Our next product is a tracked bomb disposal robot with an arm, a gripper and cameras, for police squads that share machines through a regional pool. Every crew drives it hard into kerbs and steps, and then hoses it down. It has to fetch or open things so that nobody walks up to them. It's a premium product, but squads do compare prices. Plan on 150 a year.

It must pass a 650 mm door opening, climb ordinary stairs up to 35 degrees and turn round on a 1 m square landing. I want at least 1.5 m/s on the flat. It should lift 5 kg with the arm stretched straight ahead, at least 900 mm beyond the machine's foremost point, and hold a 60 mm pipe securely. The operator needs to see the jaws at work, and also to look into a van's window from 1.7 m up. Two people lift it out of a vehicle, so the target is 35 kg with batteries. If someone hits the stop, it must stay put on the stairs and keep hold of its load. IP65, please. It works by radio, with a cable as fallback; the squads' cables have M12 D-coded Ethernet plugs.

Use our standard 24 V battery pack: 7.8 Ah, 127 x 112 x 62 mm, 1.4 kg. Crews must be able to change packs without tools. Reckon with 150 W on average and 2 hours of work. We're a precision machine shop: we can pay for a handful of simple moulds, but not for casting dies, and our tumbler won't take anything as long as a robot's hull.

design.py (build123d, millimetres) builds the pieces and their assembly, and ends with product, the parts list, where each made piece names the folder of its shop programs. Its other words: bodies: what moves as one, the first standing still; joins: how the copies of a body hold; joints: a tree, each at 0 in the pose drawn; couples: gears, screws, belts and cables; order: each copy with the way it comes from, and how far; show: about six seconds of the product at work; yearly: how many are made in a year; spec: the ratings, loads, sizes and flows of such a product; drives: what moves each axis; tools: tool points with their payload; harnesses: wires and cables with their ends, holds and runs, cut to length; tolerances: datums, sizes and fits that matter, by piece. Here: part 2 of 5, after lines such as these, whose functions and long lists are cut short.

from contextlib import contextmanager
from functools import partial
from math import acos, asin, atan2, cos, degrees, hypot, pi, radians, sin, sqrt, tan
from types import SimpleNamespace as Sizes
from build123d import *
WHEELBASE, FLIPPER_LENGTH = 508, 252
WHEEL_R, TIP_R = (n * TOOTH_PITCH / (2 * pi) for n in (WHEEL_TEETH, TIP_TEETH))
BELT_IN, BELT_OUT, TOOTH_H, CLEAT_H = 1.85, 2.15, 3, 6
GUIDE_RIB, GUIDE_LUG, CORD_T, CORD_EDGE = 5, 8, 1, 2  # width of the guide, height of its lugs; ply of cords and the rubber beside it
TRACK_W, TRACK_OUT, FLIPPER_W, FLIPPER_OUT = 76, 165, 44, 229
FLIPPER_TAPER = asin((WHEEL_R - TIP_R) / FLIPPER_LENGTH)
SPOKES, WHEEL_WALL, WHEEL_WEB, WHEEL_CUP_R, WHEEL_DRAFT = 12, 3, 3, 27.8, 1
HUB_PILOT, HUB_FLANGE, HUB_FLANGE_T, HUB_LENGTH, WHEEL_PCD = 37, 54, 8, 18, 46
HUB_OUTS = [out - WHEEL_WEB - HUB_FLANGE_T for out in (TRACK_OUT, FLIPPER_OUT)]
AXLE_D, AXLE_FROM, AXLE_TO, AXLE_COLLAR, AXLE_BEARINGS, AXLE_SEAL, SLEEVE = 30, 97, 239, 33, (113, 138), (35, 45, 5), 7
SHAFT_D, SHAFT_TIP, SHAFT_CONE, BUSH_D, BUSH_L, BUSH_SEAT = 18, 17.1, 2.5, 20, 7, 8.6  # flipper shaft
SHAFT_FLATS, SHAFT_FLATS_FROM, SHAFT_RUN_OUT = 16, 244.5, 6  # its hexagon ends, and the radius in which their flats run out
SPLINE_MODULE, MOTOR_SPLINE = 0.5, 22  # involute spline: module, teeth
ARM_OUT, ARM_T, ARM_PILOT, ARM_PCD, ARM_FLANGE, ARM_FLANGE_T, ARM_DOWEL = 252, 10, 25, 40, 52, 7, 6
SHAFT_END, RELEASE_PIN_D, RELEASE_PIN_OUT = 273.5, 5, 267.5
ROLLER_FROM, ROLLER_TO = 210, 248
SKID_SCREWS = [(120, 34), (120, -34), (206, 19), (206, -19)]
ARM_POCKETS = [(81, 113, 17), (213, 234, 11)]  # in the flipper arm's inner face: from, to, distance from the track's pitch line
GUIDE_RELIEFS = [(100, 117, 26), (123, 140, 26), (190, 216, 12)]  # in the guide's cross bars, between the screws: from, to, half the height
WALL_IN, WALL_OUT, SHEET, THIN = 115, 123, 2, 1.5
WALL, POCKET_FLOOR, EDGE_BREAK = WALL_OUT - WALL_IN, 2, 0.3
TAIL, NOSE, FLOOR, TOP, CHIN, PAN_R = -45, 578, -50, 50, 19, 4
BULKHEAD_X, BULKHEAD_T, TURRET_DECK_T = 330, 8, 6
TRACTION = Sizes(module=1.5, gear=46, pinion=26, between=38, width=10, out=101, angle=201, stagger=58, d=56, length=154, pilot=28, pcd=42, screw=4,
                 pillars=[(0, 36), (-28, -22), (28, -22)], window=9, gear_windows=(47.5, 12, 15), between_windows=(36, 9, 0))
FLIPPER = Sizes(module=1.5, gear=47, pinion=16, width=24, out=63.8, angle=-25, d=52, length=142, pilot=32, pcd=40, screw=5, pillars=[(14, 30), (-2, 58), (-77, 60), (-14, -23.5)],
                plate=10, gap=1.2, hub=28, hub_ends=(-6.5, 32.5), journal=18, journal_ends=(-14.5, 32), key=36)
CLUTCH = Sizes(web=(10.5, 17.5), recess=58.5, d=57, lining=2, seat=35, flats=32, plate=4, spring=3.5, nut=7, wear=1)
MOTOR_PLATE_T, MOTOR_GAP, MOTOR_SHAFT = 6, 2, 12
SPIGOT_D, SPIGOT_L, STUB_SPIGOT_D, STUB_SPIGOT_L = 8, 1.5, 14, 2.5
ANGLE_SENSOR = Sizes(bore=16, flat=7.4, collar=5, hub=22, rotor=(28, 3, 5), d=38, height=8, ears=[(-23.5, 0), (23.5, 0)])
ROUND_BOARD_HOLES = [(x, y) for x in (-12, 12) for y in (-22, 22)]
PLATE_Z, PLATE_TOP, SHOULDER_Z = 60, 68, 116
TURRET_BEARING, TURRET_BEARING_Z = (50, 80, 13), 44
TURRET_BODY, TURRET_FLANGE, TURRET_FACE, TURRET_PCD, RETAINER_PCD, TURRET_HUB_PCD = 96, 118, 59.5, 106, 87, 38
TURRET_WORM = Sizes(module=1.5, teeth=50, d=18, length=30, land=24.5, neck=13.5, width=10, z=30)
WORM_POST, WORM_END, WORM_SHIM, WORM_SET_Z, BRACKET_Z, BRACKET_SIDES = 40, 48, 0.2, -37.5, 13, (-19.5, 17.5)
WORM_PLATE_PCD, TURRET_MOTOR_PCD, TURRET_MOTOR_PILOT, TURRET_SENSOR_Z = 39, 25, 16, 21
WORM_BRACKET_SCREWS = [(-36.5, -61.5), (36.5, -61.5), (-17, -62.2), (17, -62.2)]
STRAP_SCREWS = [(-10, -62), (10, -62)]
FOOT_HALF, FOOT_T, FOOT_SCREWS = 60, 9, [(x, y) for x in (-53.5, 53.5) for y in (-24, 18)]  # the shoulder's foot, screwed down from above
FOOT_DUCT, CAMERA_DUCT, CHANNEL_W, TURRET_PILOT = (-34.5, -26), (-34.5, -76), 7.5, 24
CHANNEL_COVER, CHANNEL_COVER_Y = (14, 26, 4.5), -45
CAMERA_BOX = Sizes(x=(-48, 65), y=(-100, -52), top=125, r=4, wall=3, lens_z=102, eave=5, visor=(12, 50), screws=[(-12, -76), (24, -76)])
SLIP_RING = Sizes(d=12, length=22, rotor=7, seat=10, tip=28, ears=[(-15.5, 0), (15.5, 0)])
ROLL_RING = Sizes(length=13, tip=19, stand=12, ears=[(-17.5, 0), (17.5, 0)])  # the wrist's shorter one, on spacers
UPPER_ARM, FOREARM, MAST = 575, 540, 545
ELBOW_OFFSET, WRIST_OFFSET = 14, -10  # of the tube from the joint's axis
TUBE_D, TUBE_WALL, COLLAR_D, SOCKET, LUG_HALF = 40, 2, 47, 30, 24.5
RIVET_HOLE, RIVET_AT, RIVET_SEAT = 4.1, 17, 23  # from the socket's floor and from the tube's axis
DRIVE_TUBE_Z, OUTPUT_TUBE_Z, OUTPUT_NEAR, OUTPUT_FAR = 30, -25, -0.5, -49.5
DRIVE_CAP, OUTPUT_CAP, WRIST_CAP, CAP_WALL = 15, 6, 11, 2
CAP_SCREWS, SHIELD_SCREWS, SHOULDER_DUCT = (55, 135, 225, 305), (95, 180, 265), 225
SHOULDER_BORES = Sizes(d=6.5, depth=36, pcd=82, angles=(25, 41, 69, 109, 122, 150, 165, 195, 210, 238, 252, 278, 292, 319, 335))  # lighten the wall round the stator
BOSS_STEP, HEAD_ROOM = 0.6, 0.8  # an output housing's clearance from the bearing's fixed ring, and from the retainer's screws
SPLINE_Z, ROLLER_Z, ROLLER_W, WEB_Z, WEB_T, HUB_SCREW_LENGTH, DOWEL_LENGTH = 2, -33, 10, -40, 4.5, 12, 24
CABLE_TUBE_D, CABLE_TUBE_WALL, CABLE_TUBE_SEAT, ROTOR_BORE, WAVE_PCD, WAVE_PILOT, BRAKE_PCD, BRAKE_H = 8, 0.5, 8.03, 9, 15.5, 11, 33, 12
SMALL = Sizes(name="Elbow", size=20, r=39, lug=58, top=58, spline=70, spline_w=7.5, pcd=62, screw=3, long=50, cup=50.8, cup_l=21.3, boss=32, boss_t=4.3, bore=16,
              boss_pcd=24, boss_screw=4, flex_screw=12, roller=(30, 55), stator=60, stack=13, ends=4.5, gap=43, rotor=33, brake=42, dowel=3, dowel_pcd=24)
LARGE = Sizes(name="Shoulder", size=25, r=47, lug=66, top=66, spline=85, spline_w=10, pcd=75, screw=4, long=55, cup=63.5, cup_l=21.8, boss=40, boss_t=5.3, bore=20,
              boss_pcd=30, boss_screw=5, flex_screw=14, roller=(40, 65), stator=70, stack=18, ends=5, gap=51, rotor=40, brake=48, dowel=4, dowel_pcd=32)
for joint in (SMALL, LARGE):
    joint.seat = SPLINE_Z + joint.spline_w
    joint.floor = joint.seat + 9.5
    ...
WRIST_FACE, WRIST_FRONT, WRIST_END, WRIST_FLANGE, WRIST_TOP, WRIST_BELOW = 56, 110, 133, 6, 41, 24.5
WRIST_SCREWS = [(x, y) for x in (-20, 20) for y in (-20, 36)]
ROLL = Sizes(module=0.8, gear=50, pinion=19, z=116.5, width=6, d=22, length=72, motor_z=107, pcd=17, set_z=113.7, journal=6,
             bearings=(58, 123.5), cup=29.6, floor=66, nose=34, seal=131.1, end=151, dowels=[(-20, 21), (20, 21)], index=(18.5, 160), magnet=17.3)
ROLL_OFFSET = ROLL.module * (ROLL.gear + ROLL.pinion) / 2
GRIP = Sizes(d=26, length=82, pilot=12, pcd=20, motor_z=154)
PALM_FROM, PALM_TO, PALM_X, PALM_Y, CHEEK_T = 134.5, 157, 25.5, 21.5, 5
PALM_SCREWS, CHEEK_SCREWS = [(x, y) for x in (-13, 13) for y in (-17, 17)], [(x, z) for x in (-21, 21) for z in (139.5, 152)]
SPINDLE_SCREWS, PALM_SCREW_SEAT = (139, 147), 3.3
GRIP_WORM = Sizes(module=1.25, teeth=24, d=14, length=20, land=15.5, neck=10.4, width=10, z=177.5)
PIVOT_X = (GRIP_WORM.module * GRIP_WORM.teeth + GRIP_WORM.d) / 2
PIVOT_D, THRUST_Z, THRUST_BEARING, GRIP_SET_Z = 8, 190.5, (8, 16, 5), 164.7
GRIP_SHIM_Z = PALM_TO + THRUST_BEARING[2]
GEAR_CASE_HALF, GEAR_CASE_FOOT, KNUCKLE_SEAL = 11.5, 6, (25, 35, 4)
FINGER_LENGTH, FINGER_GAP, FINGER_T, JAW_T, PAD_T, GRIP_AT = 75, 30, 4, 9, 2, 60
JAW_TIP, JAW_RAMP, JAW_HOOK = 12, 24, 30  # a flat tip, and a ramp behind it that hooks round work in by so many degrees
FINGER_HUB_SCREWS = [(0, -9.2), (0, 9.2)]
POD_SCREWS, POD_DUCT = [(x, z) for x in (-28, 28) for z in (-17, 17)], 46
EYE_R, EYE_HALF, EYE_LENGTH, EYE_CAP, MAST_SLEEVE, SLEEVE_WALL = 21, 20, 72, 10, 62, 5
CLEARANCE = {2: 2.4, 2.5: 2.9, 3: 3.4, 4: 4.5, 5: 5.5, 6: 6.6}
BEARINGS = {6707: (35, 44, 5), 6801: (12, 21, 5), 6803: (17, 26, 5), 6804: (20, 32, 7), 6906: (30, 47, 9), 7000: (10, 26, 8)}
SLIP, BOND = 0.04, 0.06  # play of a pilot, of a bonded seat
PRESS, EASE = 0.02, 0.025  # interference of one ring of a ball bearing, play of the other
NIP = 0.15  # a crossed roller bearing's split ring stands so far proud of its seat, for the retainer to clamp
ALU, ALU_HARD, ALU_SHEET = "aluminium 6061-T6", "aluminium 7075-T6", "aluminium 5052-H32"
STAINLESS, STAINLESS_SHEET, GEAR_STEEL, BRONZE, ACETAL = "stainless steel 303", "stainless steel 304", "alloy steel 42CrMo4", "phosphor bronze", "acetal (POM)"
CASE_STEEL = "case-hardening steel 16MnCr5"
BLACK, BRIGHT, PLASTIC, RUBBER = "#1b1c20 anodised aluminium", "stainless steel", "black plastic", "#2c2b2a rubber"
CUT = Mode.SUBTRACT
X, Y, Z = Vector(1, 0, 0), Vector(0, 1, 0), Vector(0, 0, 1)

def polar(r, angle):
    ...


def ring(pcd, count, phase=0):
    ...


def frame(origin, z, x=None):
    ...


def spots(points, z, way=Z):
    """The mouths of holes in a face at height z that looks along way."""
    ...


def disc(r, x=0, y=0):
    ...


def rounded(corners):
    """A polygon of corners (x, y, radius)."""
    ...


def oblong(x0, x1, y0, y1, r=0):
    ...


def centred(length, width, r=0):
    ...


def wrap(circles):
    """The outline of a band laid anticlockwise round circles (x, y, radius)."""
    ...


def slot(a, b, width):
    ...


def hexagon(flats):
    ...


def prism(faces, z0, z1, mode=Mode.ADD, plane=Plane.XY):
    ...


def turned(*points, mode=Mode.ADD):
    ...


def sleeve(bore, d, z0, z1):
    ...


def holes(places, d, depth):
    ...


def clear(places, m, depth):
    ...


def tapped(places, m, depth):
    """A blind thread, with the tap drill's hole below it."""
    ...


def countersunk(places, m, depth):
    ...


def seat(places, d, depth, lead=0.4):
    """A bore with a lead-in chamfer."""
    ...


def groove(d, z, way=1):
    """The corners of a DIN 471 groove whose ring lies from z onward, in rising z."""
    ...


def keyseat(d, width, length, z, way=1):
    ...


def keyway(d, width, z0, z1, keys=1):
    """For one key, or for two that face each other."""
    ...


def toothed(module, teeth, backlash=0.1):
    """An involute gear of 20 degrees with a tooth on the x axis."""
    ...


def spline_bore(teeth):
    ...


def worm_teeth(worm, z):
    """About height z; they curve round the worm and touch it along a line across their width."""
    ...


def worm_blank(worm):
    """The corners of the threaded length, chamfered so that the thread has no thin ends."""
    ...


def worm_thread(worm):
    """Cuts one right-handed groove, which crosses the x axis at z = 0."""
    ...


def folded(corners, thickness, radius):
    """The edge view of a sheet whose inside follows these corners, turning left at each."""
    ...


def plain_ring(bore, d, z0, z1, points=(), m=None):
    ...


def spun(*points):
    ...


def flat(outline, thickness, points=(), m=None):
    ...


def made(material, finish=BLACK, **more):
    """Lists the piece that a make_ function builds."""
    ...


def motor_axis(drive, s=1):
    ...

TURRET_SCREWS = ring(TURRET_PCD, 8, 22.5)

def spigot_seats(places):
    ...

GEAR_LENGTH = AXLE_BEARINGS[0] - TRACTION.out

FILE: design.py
# ================================================================ spur stages in the hull
def spur(drive, teeth, bore, key, windows=None, hub=None, keys=1):
    """windows: their pitch circle, count and first angle; hub: its diameter and ends."""
    low, high = hub[1:] if hub else (0, drive.width)
    with BuildPart() as gear:
        prism(toothed(drive.module, teeth), 0, drive.width)
        if hub:
            turned((0, low), (hub[0], low, 0.4), (hub[0], high, 0.4), (0, high))
        seat(spots([(0, 0)], high), bore + 0.02, high - low)
        keyway(bore, key, low, high, keys)
        if windows:
            holes(spots(ring(*windows), drive.width), drive.window, drive.width)
    return gear.part


@made(GEAR_STEEL, "blackened steel")
def make_axle_gear():
    return spur(TRACTION, TRACTION.gear, AXLE_D, 4, TRACTION.gear_windows, (HUB_PILOT, 0, GEAR_LENGTH), keys=2)


STUB_BEARINGS = TRACTION.out - 0.5, TRACTION.out + TRACTION.width - 4.5


@made(GEAR_STEEL, "blackened steel")
def make_intermediate_gear():
    bore, depth = BEARINGS[6801][1] - PRESS / 2, 4.5
    with BuildPart() as gear:
        prism(toothed(TRACTION.module, TRACTION.between) - disc(9.25), 0, TRACTION.width)
        seat(spots([(0, 0)], TRACTION.width) + spots([(0, 0)], 0, -Z), bore, depth)
        holes(spots(ring(*TRACTION.between_windows), TRACTION.width), TRACTION.window, TRACTION.width)
    return gear.part


@made(STAINLESS, BRIGHT)
def make_intermediate_axle():
    """Stands in the left side plate on a spigot and a flange."""
    journal, pilot, start, shoulder, end = BEARINGS[6801][0] - EASE, STUB_SPIGOT_D - SLIP, STUB_BEARINGS[0] - 3, STUB_BEARINGS[1] + 5, WALL_IN + STUB_SPIGOT_L
    with BuildPart() as axle:
        turned((0, start), (journal, start, 0.5), *[(min(d, journal), z) for d, z in groove(12, STUB_BEARINGS[0], -1)], (journal, shoulder), (14.5, shoulder), (14.5, shoulder + 1),
               (27, shoulder + 1), (27, WALL_IN), (pilot, WALL_IN), (pilot, end, 0.3), (0, end))
        tapped(spots([(0, 0)], end), 5, 12)
    return axle.part


@made(GEAR_STEEL, "blackened steel")
def make_traction_pinion():
    return spur(TRACTION, TRACTION.pinion, MOTOR_SHAFT, 4)


@made(CASE_STEEL, "blackened steel")
def make_flipper_gear():
    """Turns on the clutch's hub when a blow on a flipper overcomes the linings."""
    low, high = CLUTCH.web
    with BuildPart() as gear:
        prism(toothed(FLIPPER.module, FLIPPER.gear) - disc(CLUTCH.seat / 2 + 1), 0, FLIPPER.width)
        seat(spots([(0, 0)], FLIPPER.width), CLUTCH.recess, FLIPPER.width - high)
        seat(spots([(0, 0)], 0, -Z), CLUTCH.recess, low)
    return gear.part


CLUTCH.plate_z = CLUTCH.web[0] - CLUTCH.lining - CLUTCH.plate
CLUTCH.spring_z = CLUTCH.plate_z - CLUTCH.spring


@made(GEAR_STEEL, "blackened steel")
def make_clutch_hub():
    """Keyed and bonded to the flipper shaft: a thread for the nut, a hexagon for the pressure plate, the gear's seat, a flange and a journal."""
    (low, high), bore, flange, start = FLIPPER.hub_ends, SHAFT_D + 0.02, CLUTCH.web[1] + CLUTCH.lining, CLUTCH.plate_z + CLUTCH.wear / 2
    with BuildPart() as hub:
        turned((bore, low, 0.4), (FLIPPER.hub, low, 1), (FLIPPER.hub, start), (CLUTCH.seat, start), (CLUTCH.seat, flange), (CLUTCH.d, flange), (CLUTCH.d, FLIPPER.width, 0.5),
               (FLIPPER.hub, FLIPPER.width), (FLIPPER.hub, high, 0.4), (bore, high, 0.4))
        prism(disc(CLUTCH.d / 2) - Rot(0, 0, 30) * hexagon(CLUTCH.flats), start, CLUTCH.plate_z + CLUTCH.plate + CLUTCH.wear, CUT)
        keyway(SHAFT_D, 5, low, high, keys=2)
    return hub.part


@made(GEAR_STEEL, "blackened steel")
def make_clutch_plate():
    return flat(disc(CLUTCH.d / 2) - Rot(0, 0, 30) * hexagon(CLUTCH.flats + BOND), CLUTCH.plate)


@made(CASE_STEEL, "blackened steel")
def make_flipper_pinion():
    """Runs in a bush at each end, so that the motor's splined shaft takes torque only."""
    low, high = FLIPPER.journal_ends
    with BuildPart() as pinion:
        prism(toothed(FLIPPER.module, FLIPPER.pinion), 0, FLIPPER.width)
        turned((0, low), (FLIPPER.journal, low, 0.5), (FLIPPER.journal, high, 0.5), (0, high))
        prism(spline_bore(MOTOR_SPLINE), low, high, CUT)
    return pinion.part


@made(STAINLESS, BRIGHT)
def make_pinion_spacer():
    """Between the flipper's pinion and its inner bush, beside the clutch's nut."""
    return plain_ring(FLIPPER.journal + BOND, 24, FLIPPER.hub_ends[0], 0)


@made(ALU)
def make_traction_motor_plate():
    top, left, right = TRACTION.pillars
    with BuildPart() as plate:
        prism(wrap([(*top, 6), (-18, 14, 9), (*left, 6), (*right, 6), (18, 14, 9)]), 0, MOTOR_PLATE_T)
        seat(spots([(0, 0)], MOTOR_PLATE_T), TRACTION.pilot, MOTOR_PLATE_T)
        countersunk(spots(ring(TRACTION.pcd, 4, 45), MOTOR_PLATE_T), TRACTION.screw, MOTOR_PLATE_T)
        clear(spots(TRACTION.pillars, MOTOR_PLATE_T), 5, MOTOR_PLATE_T)
        spigot_seats(spots(TRACTION.pillars, MOTOR_PLATE_T))
    return plate.part


FLIPPER_SHAFT_AT = WHEELBASE - motor_axis(FLIPPER)[0], -motor_axis(FLIPPER)[1]
FLIPPER_SENSOR_TURN = FLIPPER.angle + 90


def gear_plate(motor_r, journal, *more):
    """One of the two plates that bear the flipper's gears, so that the force between the teeth stays in them; about the motor's axis."""
    (front, top, back, low), thick = FLIPPER.pillars, FLIPPER.plate
    prism(wrap([(0, 0, motor_r), (*front, 6), (*top, 6), (*back, 6), *more, (*low, 6)]), 0, thick)
    prism(rounded([(-76, 70, 0), (-54, 48, 8), (-20, 48, 8), (-7, 70, 0)]), 0, thick, CUT)  # room for the turret's bearing
    holes(spots([(0, 0)], thick), FLIPPER.journal + 2, thick)
    holes(spots([FLIPPER_SHAFT_AT], thick), journal + 2, thick)
    spigot_seats(spots(FLIPPER.pillars, thick))


@made(ALU)
def make_flipper_motor_plate():
    ears = [tuple((Pos(*FLIPPER_SHAFT_AT) * Rot(0, 0, FLIPPER_SENSOR_TURN) * Pos(*ear)).position)[:2] for ear in ANGLE_SENSOR.ears]
    with BuildPart() as plate:
        gear_plate(26.5, SHAFT_D, (*FLIPPER_SHAFT_AT, 24), (*ears[0], 5))
        seat(spots([(0, 0)], 0, -Z), FLIPPER.pilot, 2.5)
        countersunk(spots(ring(FLIPPER.pcd, 4), FLIPPER.plate), FLIPPER.screw, FLIPPER.plate)
        holes(spots(FLIPPER.pillars, FLIPPER.plate), 5, FLIPPER.plate)
        holes(spots(ears, FLIPPER.plate), 2.5, FLIPPER.plate)
    return mirror(plate.part, Plane.XZ)


@made(ALU)
def make_flipper_outer_plate():
    with BuildPart() as plate:
        gear_plate(16, FLIPPER.hub, (*FLIPPER_SHAFT_AT, 22))
        holes(spots([FLIPPER_SHAFT_AT], FLIPPER.plate), AXLE_D + 3, 2.8)  # room for the drive axle's end
        clear(spots(FLIPPER.pillars, FLIPPER.plate), 5, FLIPPER.plate)
        spigot_seats(spots(FLIPPER.pillars, 0, -Z))
    return mirror(plate.part, Plane.XZ)


def pillar(d, length):
    """A spigot at each end sets the distance between the gears' axes."""
    pilot = SPIGOT_D - SLIP
    return spun((5.3, -SPIGOT_L), (pilot, -SPIGOT_L, 0.3), (pilot, 0), (d, 0), (d, length), (pilot, length), (pilot, length + SPIGOT_L, 0.3), (5.3, length + SPIGOT_L))


@made(ALU)
def make_short_pillar():
    return pillar(10, WALL_IN - TRACTION.out + MOTOR_GAP)


@made(ALU)
def make_long_pillar():
    return pillar(12, FLIPPER.width - FLIPPER.hub_ends[0] + 2 * FLIPPER.gap)


# ================================================================ flippers
SHAFT_KEY = FLIPPER.key, FLIPPER.out + sum(FLIPPER.hub_ends) / 2
RELEASE_PIN_PLACE = frame((-ARM_PILOT / 2, 0, RELEASE_PIN_OUT), -X)


@made(GEAR_STEEL, "nickel")
def make_flipper_shaft():
    """Its flats run out in a radius, and a cone leads each seal on"""
    end, reach = [(SHAFT_D, SHAFT_END - SHAFT_CONE), (SHAFT_TIP, SHAFT_END), (0, SHAFT_END)], SHAFT_FLATS_FROM - SHAFT_RUN_OUT
    flats = [oblong(u * (SHAFT_FLATS - SLIP) / 2, u * 2 * SHAFT_D, s * reach, s * (SHAFT_END + SHAFT_D), SHAFT_RUN_OUT) for u in (-1, 1) for s in (-1, 1)]
    with BuildPart() as shaft:
        turned(*[(d, -z) for d, z in end[::-1]], *end)
        for turn in (0, 60, 120):
            prism(flats, -SHAFT_D, SHAFT_D, CUT, Plane.XZ.rotated((0, 0, turn)))
        for s in (-1, 1):
            keyseat(SHAFT_D, 5, *SHAFT_KEY, s)
        holes([RELEASE_PIN_PLACE, Pos(0, 0, -2 * RELEASE_PIN_OUT) * RELEASE_PIN_PLACE], RELEASE_PIN_D + 0.8, ARM_PILOT)
    return shaft.part


@made(ALU_HARD)
def make_flipper_hub():
    """Slides on the shaft's hexagon; a detent pin keeps it there, so that a flipper comes off by hand. Three dowels pass the torque to the arm."""
    start, end, back = AXLE_TO + 1.5, SHAFT_END, ARM_OUT - ARM_FLANGE_T
    with BuildPart() as hub:
        turned((0, start), (26, start, 0.5), (26, back), (ARM_FLANGE, back, 0.5), (ARM_FLANGE, ARM_OUT), (ARM_PILOT, ARM_OUT), (ARM_PILOT, end, 1), (0, end))
        seat(spots([(0, 0)], start, -Z), SHAFT_D + 1, SHAFT_FLATS_FROM + 0.5 - start)
        prism(hexagon(SHAFT_FLATS + SLIP), start, end, CUT)
        holes(spots(ring(ARM_PCD, 6, 30), ARM_OUT), 4, ARM_FLANGE_T)
        holes(spots(ring(ARM_PCD, 3), ARM_OUT), ARM_DOWEL, ARM_FLANGE_T)
        holes([RELEASE_PIN_PLACE], RELEASE_PIN_D + 0.1, ARM_PILOT)
    return hub.part


@made(ACETAL, PLASTIC)
def make_thrust_ring():
    """On the flipper's hub; keeps the flipper's wheel on its axle"""
    start, end, bore = HUB_OUTS[1] + HUB_LENGTH + 0.4, ARM_OUT - ARM_FLANGE_T, 26 - 4 * PRESS
    return spun((AXLE_D + 1, start), (HUB_PILOT + 1, start, 0.5), (HUB_PILOT + 1, end), (bore, end, 0.5), (bore, AXLE_TO + 1.5), (AXLE_D + 1, AXLE_TO + 1.5))


def flank(x, inset):
    """Half the height of a flipper at x, so far inside its track's pitch line."""
    return (WHEEL_R - inset - x * sin(FLIPPER_TAPER)) / cos(FLIPPER_TAPER)


def wedge(x0, x1, inset, r):
    return rounded([(x0, -flank(x0, inset), r), (x1, -flank(x1, inset), r), (x1, flank(x1, inset), r), (x0, flank(x0, inset), r)])


@made(ALU_HARD)
def make_flipper_arm():
    """Thick enough to keep its track clear of the main track in a skid turn."""
    with BuildPart() as arm:
        prism(wrap([(0, 0, ARM_FLANGE / 2 + 2), (88, -flank(88, 16), 12), (FLIPPER_LENGTH, 0, TIP_R - 1), (88, flank(88, 16), 12)]), 0, ARM_T)
        prism([wedge(130, 196, 17, 6), rounded([(34, -14, 5), (74, -30, 5), (74, 30, 5), (34, 14, 5)])], 0, ARM_T, CUT)
        prism([wedge(*bounds, 7) for bounds in ARM_POCKETS], 0, ARM_T - POCKET_FLOOR, CUT)
        prism([disc(ARM_PILOT / 2 + 0.15), slot((FLIPPER_LENGTH - 5, 0), (FLIPPER_LENGTH + 1, 0), 7.2)], 0, ARM_T, CUT)
        countersunk(spots(ring(ARM_PCD, 6, 30), ARM_T), 4, ARM_T)
        holes(spots(ring(ARM_PCD, 3), ARM_T), ARM_DOWEL, ARM_T)
        clear(spots(SKID_SCREWS, ARM_T), 4, ARM_T)
    return arm.part


@made(ALU_SHEET, "#a5a19c anodised aluminium")
def make_flipper_skid():
    return flat(wedge(110, 222, 12, 3), THIN, SKID_SCREWS, 4)


GUIDE_FROM, GUIDE_TO, GUIDE_FLOOR = 88, 222, BELT_IN + GUIDE_LUG + 0.75


@made(ACETAL, PLASTIC)
def make_flipper_guide():
    """Bears both runs of a flipper's track and leads their lugs in grooves"""
    middle = FLIPPER_OUT - ARM_OUT
    with BuildPart() as guide:
        prism(wedge(GUIDE_FROM, GUIDE_TO, 5.6, 6), -30, 0)
        prism([wedge(128, 198, 14, 7), wedge(94, 112, 14, 7)], -30, 0, CUT)
        prism([oblong(x0, x1, -half, half, 7) for x0, x1, half in GUIDE_RELIEFS], -30, 0, CUT)
        prism(wedge(GUIDE_FROM, GUIDE_TO, 0, 0) - wedge(0, FLIPPER_LENGTH, GUIDE_FLOOR, 0), middle - WHEEL_WEB, middle + WHEEL_WEB, CUT)
        tapped(spots(SKID_SCREWS, 0), 4, 16)
    return guide.part


@made(STAINLESS, BRIGHT)
def make_tip_axle():
    journal = BEARINGS[6801][0] - EASE
    with BuildPart() as axle:
        turned((0, ROLLER_FROM - 3), (journal, ROLLER_FROM - 3, 0.5), *[(min(d, journal), z) for d, z in groove(12, ROLLER_FROM, -1)], (journal, ROLLER_TO), (14.5, ROLLER_TO),
               (14.5, ROLLER_TO + 1), (21, ROLLER_TO + 1), (21, ARM_OUT, 0.3), (0, ARM_OUT))
        tapped(spots([(0, 0)], ARM_OUT), 6, 12)
    return axle.part


@made(ACETAL, PLASTIC)
def make_tip_roller():
    """Its groove holds the track's lugs both ways"""
    d, floor, bore = 2 * (TIP_R - BELT_IN - TOOTH_H), 2 * (TIP_R - BELT_IN - GUIDE_LUG - 0.5), BEARINGS[6801][1] - 4 * PRESS
    near, far = FLIPPER_OUT - WHEEL_WEB, FLIPPER_OUT + WHEEL_WEB
    with BuildPart() as roller:
        turned((bore, ROLLER_FROM, 0.4), (d, ROLLER_FROM, 1), (d, near), (floor, near), (floor, far), (d, far), (d, ROLLER_TO, 1),
               (bore, ROLLER_TO, 0.4), (bore, ROLLER_TO - 5), (18.5, ROLLER_TO - 5), (18.5, ROLLER_FROM + 5), (bore, ROLLER_FROM + 5))
    return roller.part


# ================================================================ turret
WORM_Y = -(TURRET_WORM.module * TURRET_WORM.teeth + TURRET_WORM.d) / 2
TURRET_BEARING_TOP = TURRET_BEARING_Z + TURRET_BEARING[2]
TURRET_HUB_SCREWS, WORM_PLATE_SCREWS = ring(TURRET_HUB_PCD, 6, 7), ring(WORM_PLATE_PCD, 4, 45)


@made(ALU)
def make_turret_housing():
    deck, bore, low = TOP + TURRET_DECK_T, TURRET_BEARING[1], TURRET_BEARING_Z + NIP
    with BuildPart() as housing:
        turned((bore, low, 0.5), (TURRET_BODY - 0.06, low, 0.5), (TURRET_BODY - 0.06, deck), (TURRET_FLANGE, deck), (TURRET_FLANGE, TURRET_FACE, 0.5),
               (72, TURRET_FACE), (72, TURRET_BEARING_TOP), (bore, TURRET_BEARING_TOP))
        prism(disc(44.8) - disc(42), TURRET_FACE - 1.2, TURRET_FACE, CUT)  # O-ring 84 x 2
        countersunk(spots(TURRET_SCREWS, TURRET_FACE), 4, TURRET_FACE - deck)
        tapped(spots(ring(RETAINER_PCD, 12, 15), low, -Z), 3, 8)
    return housing.part


@made(ALU)
def make_turret_retainer():
    with BuildPart() as retainer:
        sleeve(72, TURRET_BODY - 0.4, 0, 3)
        countersunk(spots(ring(RETAINER_PCD, 12, 15), 3), 3, 3)
    return retainer.part


@made(ALU_HARD)
def make_turret_hub():
    low = TURRET_BEARING_Z + 0.2
    with BuildPart() as hub:
        turned((20, low, 0.4), (TURRET_BEARING[0], low, 0.5), (TURRET_BEARING[0], TURRET_BEARING_TOP), (57, TURRET_BEARING_TOP), (57, PLATE_Z), (TURRET_PILOT - SLIP, PLATE_Z),
               (TURRET_PILOT - SLIP, PLATE_Z + 2, 0.4), (20, PLATE_Z + 2, 1))
        clear(spots(TURRET_HUB_SCREWS, PLATE_Z), 5, PLATE_Z - low)
    return hub.part


@made(BRONZE, "bronze")
def make_turret_worm_wheel():
    low, high, face = TURRET_WORM.z - TURRET_WORM.width / 2, TURRET_WORM.z + TURRET_WORM.width / 2, TURRET_BEARING_Z
    with BuildPart() as wheel:
        worm_teeth(TURRET_WORM, TURRET_WORM.z)
        turned((0, high), (68, high), (68, face - 3.5), (57, face - 3.5), (57, face), (20 - SLIP, face), (20 - SLIP, face + 2, 0.4), (0, face + 2))
        turned((0, low), (62, low), (62, face - 7), (ANGLE_SENSOR.bore, face - 7, 0.4), (ANGLE_SENSOR.bore, face - 1), (SLIP_RING.seat, face - 1), (SLIP_RING.seat, face + 2), (0, face + 2), mode=CUT)
        holes([Rot(0, 0, 90) * p for p in spots(TURRET_HUB_SCREWS, face)], 5, 7)
    return wheel.part


@made(ALU)
def make_turret_sleeve():
    """Hangs from the worm wheel round the slip ring and turns its rotor; the angle sensor slides onto its flat"""
    d, socket, top = ANGLE_SENSOR.bore - BOND, BRACKET_Z + 2.5 + SLIP_RING.length, TURRET_BEARING_Z - 1
    with BuildPart() as piece:
        turned((12.6, TURRET_SENSOR_Z), (d, TURRET_SENSOR_Z, 0.4), (d, top, 0.4), (SLIP_RING.seat, top), (SLIP_RING.seat, socket), (12.6, socket))
        prism(oblong(ANGLE_SENSOR.flat, d, -d, d), TURRET_SENSOR_Z, TURRET_SENSOR_Z + ANGLE_SENSOR.height + 1, CUT)
    return piece.part


@made(GEAR_STEEL, "blackened steel")
def make_turret_worm():
    neck, far = TURRET_WORM.neck, WORM_POST - WORM_SHIM
    with BuildPart() as worm:
        turned((6.03, -WORM_END, 0.3), (10, -WORM_END, 0.4), (10, -WORM_POST), (neck, -WORM_POST), *worm_blank(TURRET_WORM), (neck, far), (10, far),
               (10, WORM_END, 0.4), (0, WORM_END), (0, 15 - WORM_END), (6.03, 15 - WORM_END))
        worm_thread(TURRET_WORM)
        holes([frame((0, -6.75, WORM_SET_Z), -Y)], 3, 6)
    return worm.part


def worm_frame(x, way=1):
    """On the turret worm's axis, z along it and x toward the wheel."""
    return frame((x, WORM_Y, TURRET_WORM.z), X * way, Y)


@made(ALU)
def make_worm_bracket():
    far, near = (WORM_Y + y for y in BRACKET_SIDES)
    with BuildPart() as bracket:
        prism(oblong(-WORM_END, WORM_END, far, near) - oblong(-WORM_POST, WORM_POST, far + 7.5, near + 20, 7.5), BRACKET_Z, TOP)
        for way in (-1, 1):
            seat([worm_frame(way * WORM_END, way)], BEARINGS[7000][1] + EASE, 16)
            tapped([worm_frame(way * WORM_END, way) * Pos(u, way * v) for u, v in WORM_PLATE_SCREWS], 3, 5.8)
        tapped(spots(WORM_BRACKET_SCREWS, TOP), 4, 8)
        tapped(spots(STRAP_SCREWS, BRACKET_Z, -Z), 3, 8)
    return bracket.part


@made(ALU)
def make_worm_end_plate():
    """Keeps a worm bearing in its seat; the rear one also carries the motor."""
    with BuildPart() as plate:
        prism(oblong(*BRACKET_SIDES, BRACKET_Z - TURRET_WORM.z, TOP - TURRET_WORM.z - 0.2, 2), 0, 5)
        holes(spots([(0, 0)], 5), TURRET_MOTOR_PILOT, 5)
        clear(spots(WORM_PLATE_SCREWS, 5), 3, 5)
        countersunk(spots(ring(TURRET_MOTOR_PCD, 4), 5), 3, 5)
    return plate.part


@made(ALU)
def make_slip_ring_strap():
    with BuildPart() as strap:
        prism(wrap([(*p, 5) for p in ANGLE_SENSOR.ears[::-1] + STRAP_SCREWS]), 0, 3)
        clear(spots(STRAP_SCREWS, 3), 3, 3)
        holes(spots(SLIP_RING.ears + ANGLE_SENSOR.ears, 3), 2.5, 3)
    return strap.part


@made(ALU_HARD)
def make_turret_plate():
    """The slip ring's leads are laid in its open channel before the shoulder goes on."""
    thick, edge = PLATE_TOP - PLATE_Z, [(48, -98, 4), (FOOT_HALF, -38, 8), (FOOT_HALF, 35, 6), (30, 48, 20)]
    with BuildPart() as plate:
        prism(rounded(edge + [(-x, y, r) for x, y, r in edge[::-1]]), PLATE_Z, PLATE_TOP)
        holes(spots([(0, 0)], PLATE_TOP), TURRET_PILOT, thick)
        for a, b in (((0, 0), FOOT_DUCT), (FOOT_DUCT, CAMERA_DUCT)):  # cable channel
            prism(slot(a, b, CHANNEL_W), PLATE_Z + 2, PLATE_TOP, CUT)
        prism(Pos(FOOT_DUCT[0], CHANNEL_COVER_Y) * centred(CHANNEL_COVER[0] + 0.6, CHANNEL_COVER[1] + 0.6, CHANNEL_COVER[2]), PLATE_TOP - THIN, PLATE_TOP, CUT)
        countersunk(spots(TURRET_HUB_SCREWS, PLATE_TOP), 5, thick)
        holes(spots(CAMERA_BOX.screws, PLATE_TOP), 4, thick)
        holes(spots(FOOT_SCREWS, PLATE_TOP), 5, thick)
    return plate.part


@made(ALU_SHEET)
def make_channel_cover():
    """Closes the cable channel; shoulder and camera box stand on its ends"""
    return flat(centred(*CHANNEL_COVER), THIN)


CAMERA_LID_SCREWS = [(x + u * 3.8, y + v * 3.8) for x, u in zip(CAMERA_BOX.x, (1, -1)) for y, v in zip(CAMERA_BOX.y, (1, -1))]


@made(ALU)
def make_camera_box():
    (x0, x1), (y0, y1), wall = CAMERA_BOX.x, CAMERA_BOX.y, CAMERA_BOX.wall
    with BuildPart() as box:
        prism(oblong(x0, x1, y0, y1, CAMERA_BOX.r), PLATE_TOP, CAMERA_BOX.top)
        prism(oblong(x0 + wall, x1 - wall, y0 + wall, y1 - wall, 9.5), PLATE_TOP + wall, CAMERA_BOX.top, CUT)
        holes(spots([CAMERA_DUCT], PLATE_TOP + wall), 12.5, wall)
        clear(spots(CAMERA_BOX.screws, PLATE_TOP + wall), 4, wall)
        tapped(spots(CAMERA_LID_SCREWS, CAMERA_BOX.top), 3, 7)
        holes([frame((x1, CAMERA_DUCT[1], CAMERA_BOX.lens_z), X)], 12.2, wall)
    return box.part


VISOR_ROOT, VISOR_TIP = CAMERA_BOX.x[1] + CAMERA_BOX.eave, polar(*CAMERA_BOX.visor)
LID_LINE = [(CAMERA_BOX.x[0], SHEET), (VISOR_ROOT, SHEET), (VISOR_ROOT + VISOR_TIP[0], SHEET + VISOR_TIP[1])]


@made(ALU_SHEET)
def make_camera_lid():
    """Runs on over the lens as an upturned visor."""
    with BuildPart() as lid:
        prism(folded(LID_LINE, SHEET, SHEET), *[-y for y in CAMERA_BOX.y], plane=Plane.XZ)
        fillet(lid.edges().filter_by(lambda edge: abs(edge.length - SHEET) < 0.01), CAMERA_BOX.r)
        clear(spots(CAMERA_LID_SCREWS, SHEET), 3, SHEET)
    return lid.part


# ================================================================ strain wave joints: housings and caps
def on_rim(j, angles, turn=0):
    return [polar(j.rim, a + turn) for a in angles]


def teardrop(j, offset=0):
    """A joint's barrel, drawn out to the lug that holds the tube."""
    return [(0, 0, j.r), (j.lug - 6, max(offset - LUG_HALF + 4, 6 - j.r), 6), (j.lug - 6, min(offset + LUG_HALF - 4, j.r - 6), 6)]


def squared(j, outline):
    """The outline with its lug's corners filled out to the collar."""
    corner = lambda y, way: (j.lug - 0.2, way * (j.r - 0.2) if abs(y) == j.r - 6 else y + 4.8 * way, 0.2)
    return wrap([outline[0], corner(outline[1][1], -1), corner(outline[2][1], 1)])


SHOULDER_OUTLINE = [(0, 0, LARGE.r), *[(s * (LARGE.r - 6), PLATE_TOP - SHOULDER_Z + 6, 6) for s in (-1, 1)]]
WRIST_OUTLINE = [(0, 0, SMALL.r), teardrop(SMALL)[1], (SMALL.lug - 6, WRIST_TOP - 6, 6), (6 - WRIST_FACE, WRIST_TOP - 6, 6), (6 - WRIST_FACE, 4.6 - WRIST_BELOW, 6)]


def collar_rivets(j, offset, z):
    """The two rivets that secure a bonded tube in its collar, on spot faces."""
    return [frame((j.lug + RIVET_AT, offset, z + s * RIVET_SEAT), Z * s) for s in (-1, 1)]


def tube_socket(j, offset, z, z0, z1):
    """The collar on a lug, and the cable well behind it from z0 to z1."""
    prism(disc(COLLAR_D / 2, offset, z), j.lug - 6, j.lug + SOCKET, plane=Plane.YZ)
    mouth = [frame((j.lug + SOCKET, offset, z), X)]
    seat(mouth, TUBE_D + 0.15, SOCKET, 0.6)
    holes(mouth, 30, SOCKET + 8)
    near, far = j.r - 1, j.lug - 3
    prism(rounded([(near, 0.6 * offset - 26, 7.5), (far, offset - 20, 7.5), (far, offset + 20, 7.5), (near, 0.6 * offset + 26, 7.5)]), z0, z1, CUT)
    holes([p * Pos(0, 0, 1) for p in collar_rivets(j, offset, z)], 9, 1)
    holes(collar_rivets(j, offset, z), RIVET_HOLE, 5)


def motor_room(j, turn=0):
    """Seats of circular spline, rotor bearing, stator and end shield"""
    stack_top, bore = j.stack_z + j.stack, BEARINGS[6804][1] + EASE
    turned((0, 0), (j.spline + 0.8, 0), (j.spline, 0.4), (j.spline, j.seat), (j.cup + 2, j.seat), (j.cup + 2, j.seat + 1), (29, j.seat + 1), (29, j.floor - 7), (bore, j.floor - 7),
           (bore, j.floor, 0.4), (j.stator - 2.5, j.floor), (j.stator - 2.5, j.stack_z), (j.stator + BOND, j.stack_z), (j.stator + BOND, stack_top), (j.stator + 1, stack_top),
           (j.stator + 1, j.top - 3, 0.4), (2 * j.r - 4.4, j.top - 3), (2 * j.r - 4.4, j.top), (0, j.top), mode=CUT)
    tapped(spots(ring(j.pcd, 12, 15), j.seat, -Z), j.screw, ROLLER_Z - SHEET + j.long - j.seat + 1.1)
    tapped(spots(on_rim(j, CAP_SCREWS + SHIELD_SCREWS, turn), j.top - 3), 2.5, 6)


def elbow_drive_housing(offset):
    j = SMALL
    with BuildPart() as housing:
        prism(squared(j, teardrop(j, offset)), 0, j.top)
        tube_socket(j, offset, DRIVE_TUBE_Z, 4, j.top)
        motor_room(j)
        prism(oblong(20, j.r + 8, offset / 2 - 9, offset / 2 + 9), j.stack_z + j.stack + 1, j.top, CUT)  # way for the motor's leads
    return housing.part

@made(ALU)
def make_elbow_drive_housing():
    return elbow_drive_housing(ELBOW_OFFSET)


@made(ALU)
def make_wrist_drive_housing():
    return elbow_drive_housing(WRIST_OFFSET)


def under_foot(points):
    return [frame((x, PLATE_TOP - SHOULDER_Z, DRIVE_TUBE_Z - y), -Y) for x, y in points]


@made(ALU)
def make_shoulder_drive_housing():
    j, sole = LARGE, PLATE_TOP - SHOULDER_Z
    toe = [(FOOT_HALF, sole, 0), (FOOT_HALF, sole + FOOT_T + 1, 1), (j.r, sole + FOOT_T + 1, 10.5), (j.r, 0, 0)]
    with BuildPart() as housing:
        prism(disc(j.r) + rounded(toe + [(-x, y, r) for x, y, r in toe[::-1]]), 0, j.top)
        motor_room(j, SHOULDER_DUCT)
        prism(slot(polar(25, SHOULDER_DUCT), polar(49, SHOULDER_DUCT), 18), j.stack_z + j.stack + 1, j.top, CUT)
        prism(disc(8, *polar(51, -45)), 24, j.top, CUT)
        holes(spots([polar(SHOULDER_BORES.pcd / 2, SHOULDER_DUCT + a) for a in SHOULDER_BORES.angles], j.top - 3), SHOULDER_BORES.d, SHOULDER_BORES.depth)
        holes(under_foot([FOOT_DUCT]), 13, 12)
        clear(under_foot(FOOT_SCREWS), 5, FOOT_T)
        holes([p * Pos(0, 0, -FOOT_T) for p in under_foot(FOOT_SCREWS)], 9.5, 9)  # spot faces
    return housing.part


def output_housing(j, outline):
    """A sleeve over the joint's nose, with a web that is screwed to the output hub. The boss fills the retainer's bore, well beyond the recess for the screws' heads."""
    room, boss = WEB_Z - WEB_T, j.roller[1] - 9.2
    prism(outline, OUTPUT_FAR, OUTPUT_NEAR)
    tube_socket(j, 0, OUTPUT_TUBE_Z, OUTPUT_FAR, -4)
    turned((0, OUTPUT_NEAR), (j.spline + 2.4, OUTPUT_NEAR), (j.spline + 0.4, OUTPUT_NEAR - 1), (j.spline + 0.4, j.web), (boss, j.web), (boss, ROLLER_Z - BOSS_STEP),
           (j.roller[0] + 6, ROLLER_Z - BOSS_STEP), (j.roller[0] + 6, ROLLER_Z), (14, ROLLER_Z, 0.4), (14, WEB_Z, 1), (j.boss + 1, WEB_Z), (j.boss + 1, room),
           (2 * j.r - 17, room), (2 * j.r - 17, OUTPUT_FAR), (0, OUTPUT_FAR), mode=CUT)
    prism(oblong(20, j.r + 8, -11, 11), OUTPUT_FAR, room, CUT)
    clear(spots(ring(j.boss_pcd, 8, 22.5), ROLLER_Z), j.boss_screw, ROLLER_Z - WEB_Z)
    holes(spots(ring(j.dowel_pcd, 4), ROLLER_Z), j.dowel + 0.02, ROLLER_Z - WEB_Z)
    tapped(spots(on_rim(j, CAP_SCREWS), OUTPUT_FAR, -Z), 2.5, 6)


@made(ALU)
def make_shoulder_output_housing():
    with BuildPart() as housing:
        output_housing(LARGE, squared(LARGE, teardrop(LARGE)))
    return housing.part


@made(ALU)
def make_elbow_output_housing():
    with BuildPart() as housing:
        output_housing(SMALL, squared(SMALL, teardrop(SMALL)))
    return housing.part


HAND_PLANE = Plane((0, 0, OUTPUT_TUBE_Z), x_dir=Z, z_dir=-X)
on_pod_seat = lambda points, lift=0: [frame((x, WRIST_TOP + lift, OUTPUT_TUBE_Z + z), Y) for x, z in points]


@made(ALU)
def make_wrist_output_housing():
    """Carries the mast at one end and the hand at the other. Its corners are square, so that the roll housing seals on a flat land all round."""
    corners = [(SMALL.lug - 0.2, -LUG_HALF - 0.8), (SMALL.lug - 0.2, WRIST_TOP - 0.2), (0.2 - WRIST_FACE, WRIST_TOP - 0.2), (0.2 - WRIST_FACE, -WRIST_BELOW)]
    with BuildPart() as housing:
        output_housing(SMALL, wrap([(0, 0, SMALL.r), *[(*p, 0.2) for p in corners]]))
        prism(oblong(3 - WRIST_FACE, -38, -11, 27, 6.5), OUTPUT_FAR, -4, CUT)
        prism(oblong(-46, -15, -11, 16), OUTPUT_FAR, WEB_Z - WEB_T, CUT)
        prism(centred(42, 19, 4.5), WRIST_FACE - 8, WRIST_FACE, CUT, HAND_PLANE)  # way for the slip ring's flange
        prism(slot((0, 5), (0, ROLL_OFFSET), 14), WRIST_FACE - 8, WRIST_FACE, CUT, HAND_PLANE)
        prism(disc(ROLL.d / 2 + 0.2, 0, ROLL_OFFSET), ROLL.motor_z - ROLL.length - 1, WRIST_FACE, CUT, HAND_PLANE)  # room for the roll motor's tail
        tapped([HAND_PLANE.location * p for p in spots(WRIST_SCREWS, WRIST_FACE)], 4, 11.2)
        holes(spots(ROUND_BOARD_HOLES, SMALL.web), 2.5, SMALL.web - WEB_Z + WEB_T)
        tapped(on_pod_seat(POD_SCREWS), 3, 6)
        holes(on_pod_seat([(POD_DUCT, 0)]), 9, 24)
    return housing.part


def cap(j, outline, height, turn=0):
    """A shell on z = 0 with a rounded edge and four screw bosses."""
    points, edge, corner = on_rim(j, CAP_SCREWS, turn), min(5, height - 2), 3.2
    core = wrap([(x, y, r - CAP_WALL - 0.4 - corner) for x, y, r in outline]) - [disc(3.7 + corner, *p) for p in points]
    with BuildPart() as shell:
        prism(wrap(outline), 0, height)
        fillet(shell.edges().group_by(Axis.Z)[-1], edge)
        prism(Face(core.faces()[0].outer_wire().offset_2d(corner)), 0, height - CAP_WALL, CUT)
        clear(spots(points, height), 2.5, height)
        holes(spots(points, height), 5.1, 3)
    return shell.part


@made(ALU)
def make_shoulder_drive_cap():
    return cap(LARGE, [(x, y + 0.5 * (y < 0), r) for x, y, r in SHOULDER_OUTLINE], DRIVE_CAP, SHOULDER_DUCT)


@made(ALU)
def make_elbow_drive_cap():
    return cap(SMALL, teardrop(SMALL, ELBOW_OFFSET), DRIVE_CAP)


@made(ALU)
def make_wrist_drive_cap():
    return cap(SMALL, teardrop(SMALL, WRIST_OFFSET), DRIVE_CAP)


@made(ALU)
def make_shoulder_output_cap():
    return cap(LARGE, teardrop(LARGE), OUTPUT_CAP)


@made(ALU)
def make_elbow_output_cap():
    return cap(SMALL, teardrop(SMALL), OUTPUT_CAP)


@made(ALU)
def make_wrist_output_cap():
    return mirror(cap(SMALL, WRIST_OUTLINE, WRIST_CAP), Plane.XZ)


# ================================================================ strain wave joints: inner pieces
def nose(j):
    """Surrounds the flexspline, holds the output bearing and carries the joint's O-ring."""
    d, top = j.spline - SLIP, ROLLER_Z + ROLLER_W
    with BuildPart() as piece:
        turned((j.roller[1], ROLLER_Z + NIP, 0.4), (j.spline - 1.5, ROLLER_Z + NIP, 0.4), (j.spline - 1.5, -8), (d, -8), (d, -6.5), (j.spline - 3, -6.5), (j.spline - 3, -3.8), (d, -3.8),
               (d, SPLINE_Z, 0.4), (j.cup + 2, SPLINE_Z), (j.cup + 2, top + 2), (j.roller[1] - 7, top + 2), (j.roller[1] - 7, top), (j.roller[1], top))
        holes(spots(ring(j.pcd, 12, 15), SPLINE_Z), j.screw + 0.3, SPLINE_Z - ROLLER_Z)
    return piece.part


def output_hub(j):
    low, top, bore = ROLLER_Z + 0.2, ROLLER_Z + ROLLER_W, CABLE_TUBE_SEAT
    with BuildPart() as hub:
        turned((bore, low - 3, 0.5), (14 - SLIP, low - 3, 0.4), (14 - SLIP, low), (j.roller[0], low, 0.4), (j.roller[0], top), (j.roller[0] + 4.5, top), (j.roller[0] + 4.5, j.cup_z, 1),
               (j.bore - SLIP, j.cup_z), (j.bore - SLIP, j.cup_z + 4, 0.4), (bore, j.cup_z + 4, 0.4))
        holes(spots(ring(j.boss_pcd, 8, 22.5), j.cup_z), j.boss_screw, j.cup_z - low)
        holes(spots(ring(j.dowel_pcd, 4), j.cup_z), j.dowel, j.cup_z - low)
    return hub.part


def rotor_shaft(j):
    face, stack_top, rotor = j.seat - 2.5, j.stack_z + j.stack, j.rotor - BOND
    with BuildPart() as shaft:
        turned((ROTOR_BORE, face - 2), (WAVE_PILOT - SLIP, face - 2, 0.3), (WAVE_PILOT - SLIP, face), (20, face, 0.3), (20, j.floor), (23, j.floor), (23, j.stack_z - 2),
               (j.rotor + 1.6, j.stack_z - 2), (j.rotor + 1.6, j.stack_z), (rotor, j.stack_z), (rotor, stack_top, 0.5), (14 - BOND, stack_top), (14 - BOND, j.top - 7, 0.3), (12, j.top - 7),
               (12, j.top - 1.5, 0.3), (ROTOR_BORE, j.top - 1.5))
        tapped(spots(ring(WAVE_PCD, 4), face, -Z), 2.5, 6.5)
    return shaft.part


def end_shield(j):
    """Carries the rotor's rear bearing, the brake below and the board above; its top is z = 0."""
    bore = BEARINGS[6801][1] + EASE
    with BuildPart() as shield:
        turned((bore, -7, 0.4), (j.stator + 1 - SLIP, -7, 0.5), (j.stator + 1 - SLIP, -3), (2 * j.r - 4.8, -3), (2 * j.r - 4.8, 0), (25, 0), (25, -1), (18.5, -1), (18.5, -1.9), (bore, -1.9))
        clear(spots(on_rim(j, CAP_SCREWS + SHIELD_SCREWS), 0), 2.5, 3)
        countersunk(spots(ring(BRAKE_PCD, 3), 0), 2.5, 7)
        holes(spots(ROUND_BOARD_HOLES, 0), 2.5, 7)
        holes(spots([polar(j.stator / 2 - 7, a) for a in (30, 90, 150, 180, 210, 270, 330)], 0), 9, 7)
    return shield.part


def retainer(j):
    return plain_ring(j.roller[1] - 7, j.spline - 1, 0, SHEET, ring(j.pcd, 12, 15), j.screw)


def cup_washer(j):
    return plain_ring(j.bore, j.boss, 0, THIN, ring(j.boss_pcd, 8, 22.5), j.boss_screw)


def cable_tube(j):
    bore, low, high = CABLE_TUBE_D - 2 * CABLE_TUBE_WALL, ROLLER_Z - 2, j.top + 2.8
    return spun((bore, low, CABLE_TUBE_WALL / 2), (CABLE_TUBE_D, low), (CABLE_TUBE_D, high), (bore, high, CABLE_TUBE_WALL / 2))


@made(ALU)
def make_shoulder_nose():
    return nose(LARGE)


@made(ALU)
def make_elbow_nose():
    return nose(SMALL)


@made(STAINLESS, BRIGHT)
def make_shoulder_output_hub():
    return output_hub(LARGE)


@made(STAINLESS, BRIGHT)
def make_elbow_output_hub():
    return output_hub(SMALL)


@made(ALU_HARD)
def make_shoulder_rotor_shaft():
    return rotor_shaft(LARGE)


@made(ALU_HARD)
def make_elbow_rotor_shaft():
    return rotor_shaft(SMALL)


@made(ALU)
def make_shoulder_end_shield():
    return end_shield(LARGE)


@made(ALU)
def make_elbow_end_shield():
    return end_shield(SMALL)


@made(STAINLESS_SHEET, BRIGHT)
def make_shoulder_retainer():
    return retainer(LARGE)


@made(STAINLESS_SHEET, BRIGHT)
def make_elbow_retainer():
    return retainer(SMALL)


@made(STAINLESS_SHEET, BRIGHT)
def make_shoulder_cup_washer():
    return cup_washer(LARGE)


@made(STAINLESS_SHEET, BRIGHT)
def make_elbow_cup_washer():
    return cup_washer(SMALL)


@made(STAINLESS_SHEET, BRIGHT)
def make_shoulder_cable_tube():
    return cable_tube(LARGE)


@made(STAINLESS_SHEET, BRIGHT)
def make_elbow_cable_tube():
    return cable_tube(SMALL)


# ================================================================ tubes
def tube(length):
    """Along x between the floors of two sockets, 0.3 short of each."""
    with BuildPart() as piece:
        prism(disc(TUBE_D / 2) - disc(TUBE_D / 2 - TUBE_WALL), 0.3, length - 0.3, plane=Plane.YZ)
        holes([frame((x, 0, s * TUBE_D / 2), Z * s) for x in (RIVET_AT, length - RIVET_AT) for s in (-1, 1)], RIVET_HOLE, 4)
    return piece.part


@made(ALU)
def make_upper_arm_tube():
    return tube(UPPER_ARM - LARGE.lug - SMALL.lug)


@made(ALU)
def make_forearm_tube():
    return tube(FOREARM - 2 * SMALL.lug)


@made(ALU)
def make_mast_tube():
    return tube(MAST - SMALL.lug - EYE_LENGTH - MAST_SLEEVE + SOCKET)


# ================================================================ wrist roll and gripper
def wrist_section():
    return oblong(-LUG_HALF, LUG_HALF, -WRIST_BELOW, WRIST_TOP, 4)


ROLL_MOTOR_SCREWS = [(x, ROLL_OFFSET + y) for x, y in ring(ROLL.pcd, 2)]
GEAR_ROOM = ROLL.z + ROLL.width + 0.5


@made(ALU)
def make_roll_housing():
    rear, half = ROLL.bearings[0] + BEARINGS[6803][2], (WRIST_FRONT - WRIST_FACE) / 2
    with BuildPart() as housing:
        prism(wrist_section(), WRIST_FACE, WRIST_FRONT)
        seat(spots([(0, 0)], WRIST_FRONT), ROLL.cup + 0.6, WRIST_FRONT - rear)
        seat(spots([(0, 0)], rear), BEARINGS[6803][1] - PRESS / 2, BEARINGS[6803][2])
        holes(spots([(0, 0)], rear), 23.5, rear - WRIST_FACE)
        holes(spots([(0, ROLL_OFFSET)], WRIST_FACE, -Z), ROLL.d + 0.4, ROLL.motor_z - WRIST_FACE)
        holes(spots([(0, ROLL_OFFSET)], WRIST_FRONT), 10, 3)
        countersunk(spots(ROLL_MOTOR_SCREWS, WRIST_FRONT), 2.5, 3)
        for points, d in ((WRIST_SCREWS, CLEARANCE[4]), ([polar(*ROLL.index)], 3.1)):  # the long holes are drilled from both ends
            holes(spots(points, WRIST_FRONT), d, half)
            holes(spots(points, WRIST_FACE, -Z), d + 0.3, half)
        tapped(spots(ROLL_RING.ears, WRIST_FACE, -Z), 2.5, 7)
        holes(spots(ROLL.dowels, WRIST_FRONT), 3, 8)
    return housing.part


@made(ALU)
def make_roll_cover():
    """Shuts the gears in. Dowelled, as it bears the spindle's front bearing and the pinion's outer end."""
    (_, d, width), mouth = BEARINGS[6707], spots([(0, 0)], GEAR_ROOM, -Z)
    lip = ROLL.bearings[1] + width + 0.1
    with BuildPart() as cover:
        prism(wrap([(0, 0, LUG_HALF - 0.3), (0, ROLL_OFFSET, 11)]), WRIST_FRONT, WRIST_END)
        fillet(cover.edges().group_by(Axis.Z)[-1], 3)
        prism(wrist_section(), WRIST_FRONT, WRIST_FRONT + WRIST_FLANGE)
        prism(disc(d / 2 + 0.4) + disc(9, 0, ROLL_OFFSET), WRIST_FRONT, GEAR_ROOM, CUT)
        seat(mouth, d - PRESS / 2, lip - GEAR_ROOM, 0.3)
        holes(mouth, d - 2.5, lip + 0.6 - GEAR_ROOM)
        seat(spots([(0, 0)], lip + 0.6, -Z), ROLL.nose + 0.4, WRIST_END - lip)
        holes(spots([(0, ROLL_OFFSET)], GEAR_ROOM, -Z), ROLL.journal + 2, 4.5)
        holes(spots(ROLL.dowels, WRIST_FRONT, -Z), 3.02, WRIST_FLANGE)
        clear(spots(WRIST_SCREWS, WRIST_FRONT, -Z), 4, WRIST_FLANGE)
    return cover.part


def across_spindle(r):
    return [frame((s * r, 0, z), X * s) for z in SPINDLE_SCREWS for s in (-1, 1)]


@made(ALU_HARD)
def make_roll_spindle():
    """A cup round the grip motor, with a journal at each end, the roll gear, and a nose that carries the palm."""
    (rear, front), bore, groove_d = ROLL.bearings, GRIP.d + 0.4, ROLL.nose - 2
    small, large = BEARINGS[6803][0] - EASE, BEARINGS[6707][0] - EASE
    with BuildPart() as spindle:
        prism(toothed(ROLL.module, ROLL.gear), ROLL.z, ROLL.z + ROLL.width)
        turned((0, rear - 0.5), (small, rear - 0.5, 0.4), (small, rear + 5), (19.5, rear + 5), (19.5, rear + 5.5), (ROLL.cup, rear + 5.5, 0.5), (ROLL.cup, ROLL.z), (37, ROLL.z), (37, front),
               (large, front), (large, front + 4.8), (ROLL.nose, front + 5.3), (ROLL.nose, ROLL.seal - 1), (groove_d, ROLL.seal - 1), (groove_d, ROLL.seal + 1), (ROLL.nose, ROLL.seal + 1),
               (ROLL.nose, ROLL.end, 0.6), (0, ROLL.end))
        turned((0, rear - 0.5), (SLIP_RING.seat, rear - 0.5), (SLIP_RING.seat, ROLL.floor), (bore, ROLL.floor), (bore, ROLL.end), (0, ROLL.end), mode=CUT)
        holes(across_spindle(ROLL.nose / 2), 3, 5)
        holes(spots([polar(ROLL.magnet, ROLL.index[1])], ROLL.z, -Z), 2.1, 1.5)
    return spindle.part


@made(GEAR_STEEL, "blackened steel")
def make_roll_pinion():
    hub, end = -5.5, ROLL.width + 4.5
    with BuildPart() as pinion:
        prism(toothed(ROLL.module, ROLL.pinion), 0, ROLL.width)
        turned((0, hub), (11, hub), (11, ROLL.width), (ROLL.journal, ROLL.width), (ROLL.journal, end, 0.4), (0, end))
        seat(spots([(0, 0)], hub, -Z), 4.02, 9.5, 0.3)
        holes([frame((0, -5.5, ROLL.set_z - ROLL.z), -Y)], 3, 5)
    return pinion.part


def cheek_screws(points, y):
    return [frame((x, s * y, z), Y * s) for x, z in points for s in (-1, 1)]


@made(ALU)
def make_palm():
    """A socket on the spindle's nose; its front wall carries the grip motor."""
    with BuildPart() as palm:
        prism(centred(2 * PALM_X, 2 * PALM_Y, 2), PALM_FROM, PALM_TO)
        seat(spots([(0, 0)], PALM_FROM, -Z), ROLL.nose + SLIP, ROLL.end - PALM_FROM)
        holes(spots([(0, 0)], PALM_FROM, -Z), GRIP.d + 1, GRIP.motor_z - PALM_FROM)
        holes(spots([(0, 0)], PALM_TO), GRIP.pilot, PALM_TO - GRIP.motor_z)
        countersunk(spots(ring(GRIP.pcd, 4, 45), PALM_TO), 3, PALM_TO - GRIP.motor_z)
        countersunk(across_spindle(PALM_X), 3, 10)
        clear(spots(PALM_SCREWS, PALM_TO), 3, PALM_TO - PALM_FROM)
        holes(spots(PALM_SCREWS, PALM_FROM, -Z), 6.2, PALM_SCREW_SEAT)
        tapped(cheek_screws(CHEEK_SCREWS, PALM_Y), 3, 7)
    return palm.part


PIVOTS = [(s * PIVOT_X, GRIP_WORM.z) for s in (1, -1)]


@made(ALU)
def make_gripper_cheek():
    """Forked, so that the camera sees the jaws."""
    with BuildPart() as cheek:
        prism(wrap([(4 - PALM_X, PALM_FROM + 4, 4), (PALM_X - 4, PALM_FROM + 4, 4), *[(*p, 9) for p in PIVOTS]]), 0, CHEEK_T)
        prism(oblong(-12, 12, PALM_TO - 8, THRUST_Z + 6, 5), 0, CHEEK_T, CUT)
        holes(spots(PIVOTS, CHEEK_T), PIVOT_D, CHEEK_T)
        clear(spots(CHEEK_SCREWS, CHEEK_T), 3, CHEEK_T)
    return cheek.part


@made(ALU)
def make_grip_gear_case():
    """Shuts the worm and both wheels in with their grease, and backs the worm's front thrust bearing"""
    foot, (_, bore, _) = PALM_TO, KNUCKLE_SEAL
    mouth = spots([(0, 0)], foot, -Z)
    with BuildPart() as case:
        prism(wrap([(*PIVOTS[0], GRIP_WORM.z - foot), (0, THRUST_Z, 9), (*PIVOTS[1], GRIP_WORM.z - foot)]), -GEAR_CASE_HALF, GEAR_CASE_HALF, plane=Plane.XZ)
        prism(centred(2 * PIVOT_X - 4, 2 * PALM_Y - 0.4), foot, foot + GEAR_CASE_FOOT)
        prism([disc(bore / 2, *p) for p in PIVOTS], -PALM_Y, PALM_Y, CUT, Plane.XZ)
        holes(mouth, GRIP_WORM.d + 2 * GRIP_WORM.module + 1, THRUST_Z - foot)
        holes(mouth, THRUST_BEARING[1] - PRESS / 2, THRUST_Z + THRUST_BEARING[2] - foot)
        holes(mouth, THRUST_BEARING[0] + 1.5, THRUST_Z + THRUST_BEARING[2] + 1.5 - foot)
        holes(spots(PALM_SCREWS, foot + GEAR_CASE_FOOT), 3, GEAR_CASE_FOOT)
    return case.part


@made("stainless steel 420", BRIGHT)
def make_grip_worm():
    """Lies between two thrust bearings, so that the gearmotor's shaft takes no end load."""
    neck, journal, start = GRIP_WORM.neck, THRUST_Z - GRIP_WORM.z, PALM_TO + 0.5 - GRIP_WORM.z
    d, shoulder, end = THRUST_BEARING[0] - EASE, GRIP_SHIM_Z + WORM_SHIM - GRIP_WORM.z, journal + THRUST_BEARING[2] + 1
    with BuildPart() as worm:
        turned((5.02, start, 0.3), (d, start, 0.3), (d, shoulder), (neck, shoulder), *worm_blank(GRIP_WORM), (neck, journal), (d, journal), (d, end, 0.3), (0, end),
               (0, start + 11), (5.02, start + 11))
        worm_thread(GRIP_WORM)
        holes([frame((0, -5.2, GRIP_SET_Z - GRIP_WORM.z), -Y)], 3, 5)
    return worm.part


KNUCKLE_TURN = 90 / GRIP_WORM.teeth  # from a tooth to the finger's screws, so that a wheel turned over meets the worm's other side


@made(BRONZE, "bronze")
def make_knuckle_wheel():
    """The worm wheel at a finger's root; it runs on the pivot pin."""
    hub, end = FINGER_GAP / 2, PALM_Y - 0.15
    with BuildPart() as wheel:
        worm_teeth(GRIP_WORM, 0)
        turned((0, -end), (11, -end, 0.3), (11, -hub), (KNUCKLE_SEAL[0], -hub, 0.4), (KNUCKLE_SEAL[0], hub, 0.4), (11, hub), (11, end, 0.3), (0, end))
        holes(spots([(0, 0)], end), PIVOT_D, 2 * end)
        tapped([Rot(0, 0, KNUCKLE_TURN) * p for s in (-1, 1) for p in spots(FINGER_HUB_SCREWS, s * hub, Z * s)], 3, 7)
    return wheel.part


@made(STAINLESS, BRIGHT)
def make_pivot_pin():
    face = PALM_Y + CHEEK_T
    corners = [(PIVOT_D, -face - 2.2, 0.4), *groove(PIVOT_D, -face, -1), *groove(PIVOT_D, face), (PIVOT_D, face + 2.2, 0.4)]
    with BuildPart() as pin:
        turned((0, -face - 2.2), *[(min(d, PIVOT_D - SLIP), *rest) for d, *rest in corners], (0, face + 2.2))
    return pin.part


JAW_FACE = PAD_T - PIVOT_X


def on_ramp(along, behind=0):
    """A point so far down a jaw's ramp from its tip, and so far behind its face."""
    return tuple(Vector(JAW_FACE, FINGER_LENGTH - JAW_TIP) + Vector(polar(along, JAW_HOOK - 90)) + Vector(polar(behind, JAW_HOOK)))[:2]


JAW_SCREWS = [(JAW_FACE + JAW_T / 2, FINGER_LENGTH - JAW_TIP / 2), on_ramp(JAW_RAMP - 6, JAW_T / 2)]
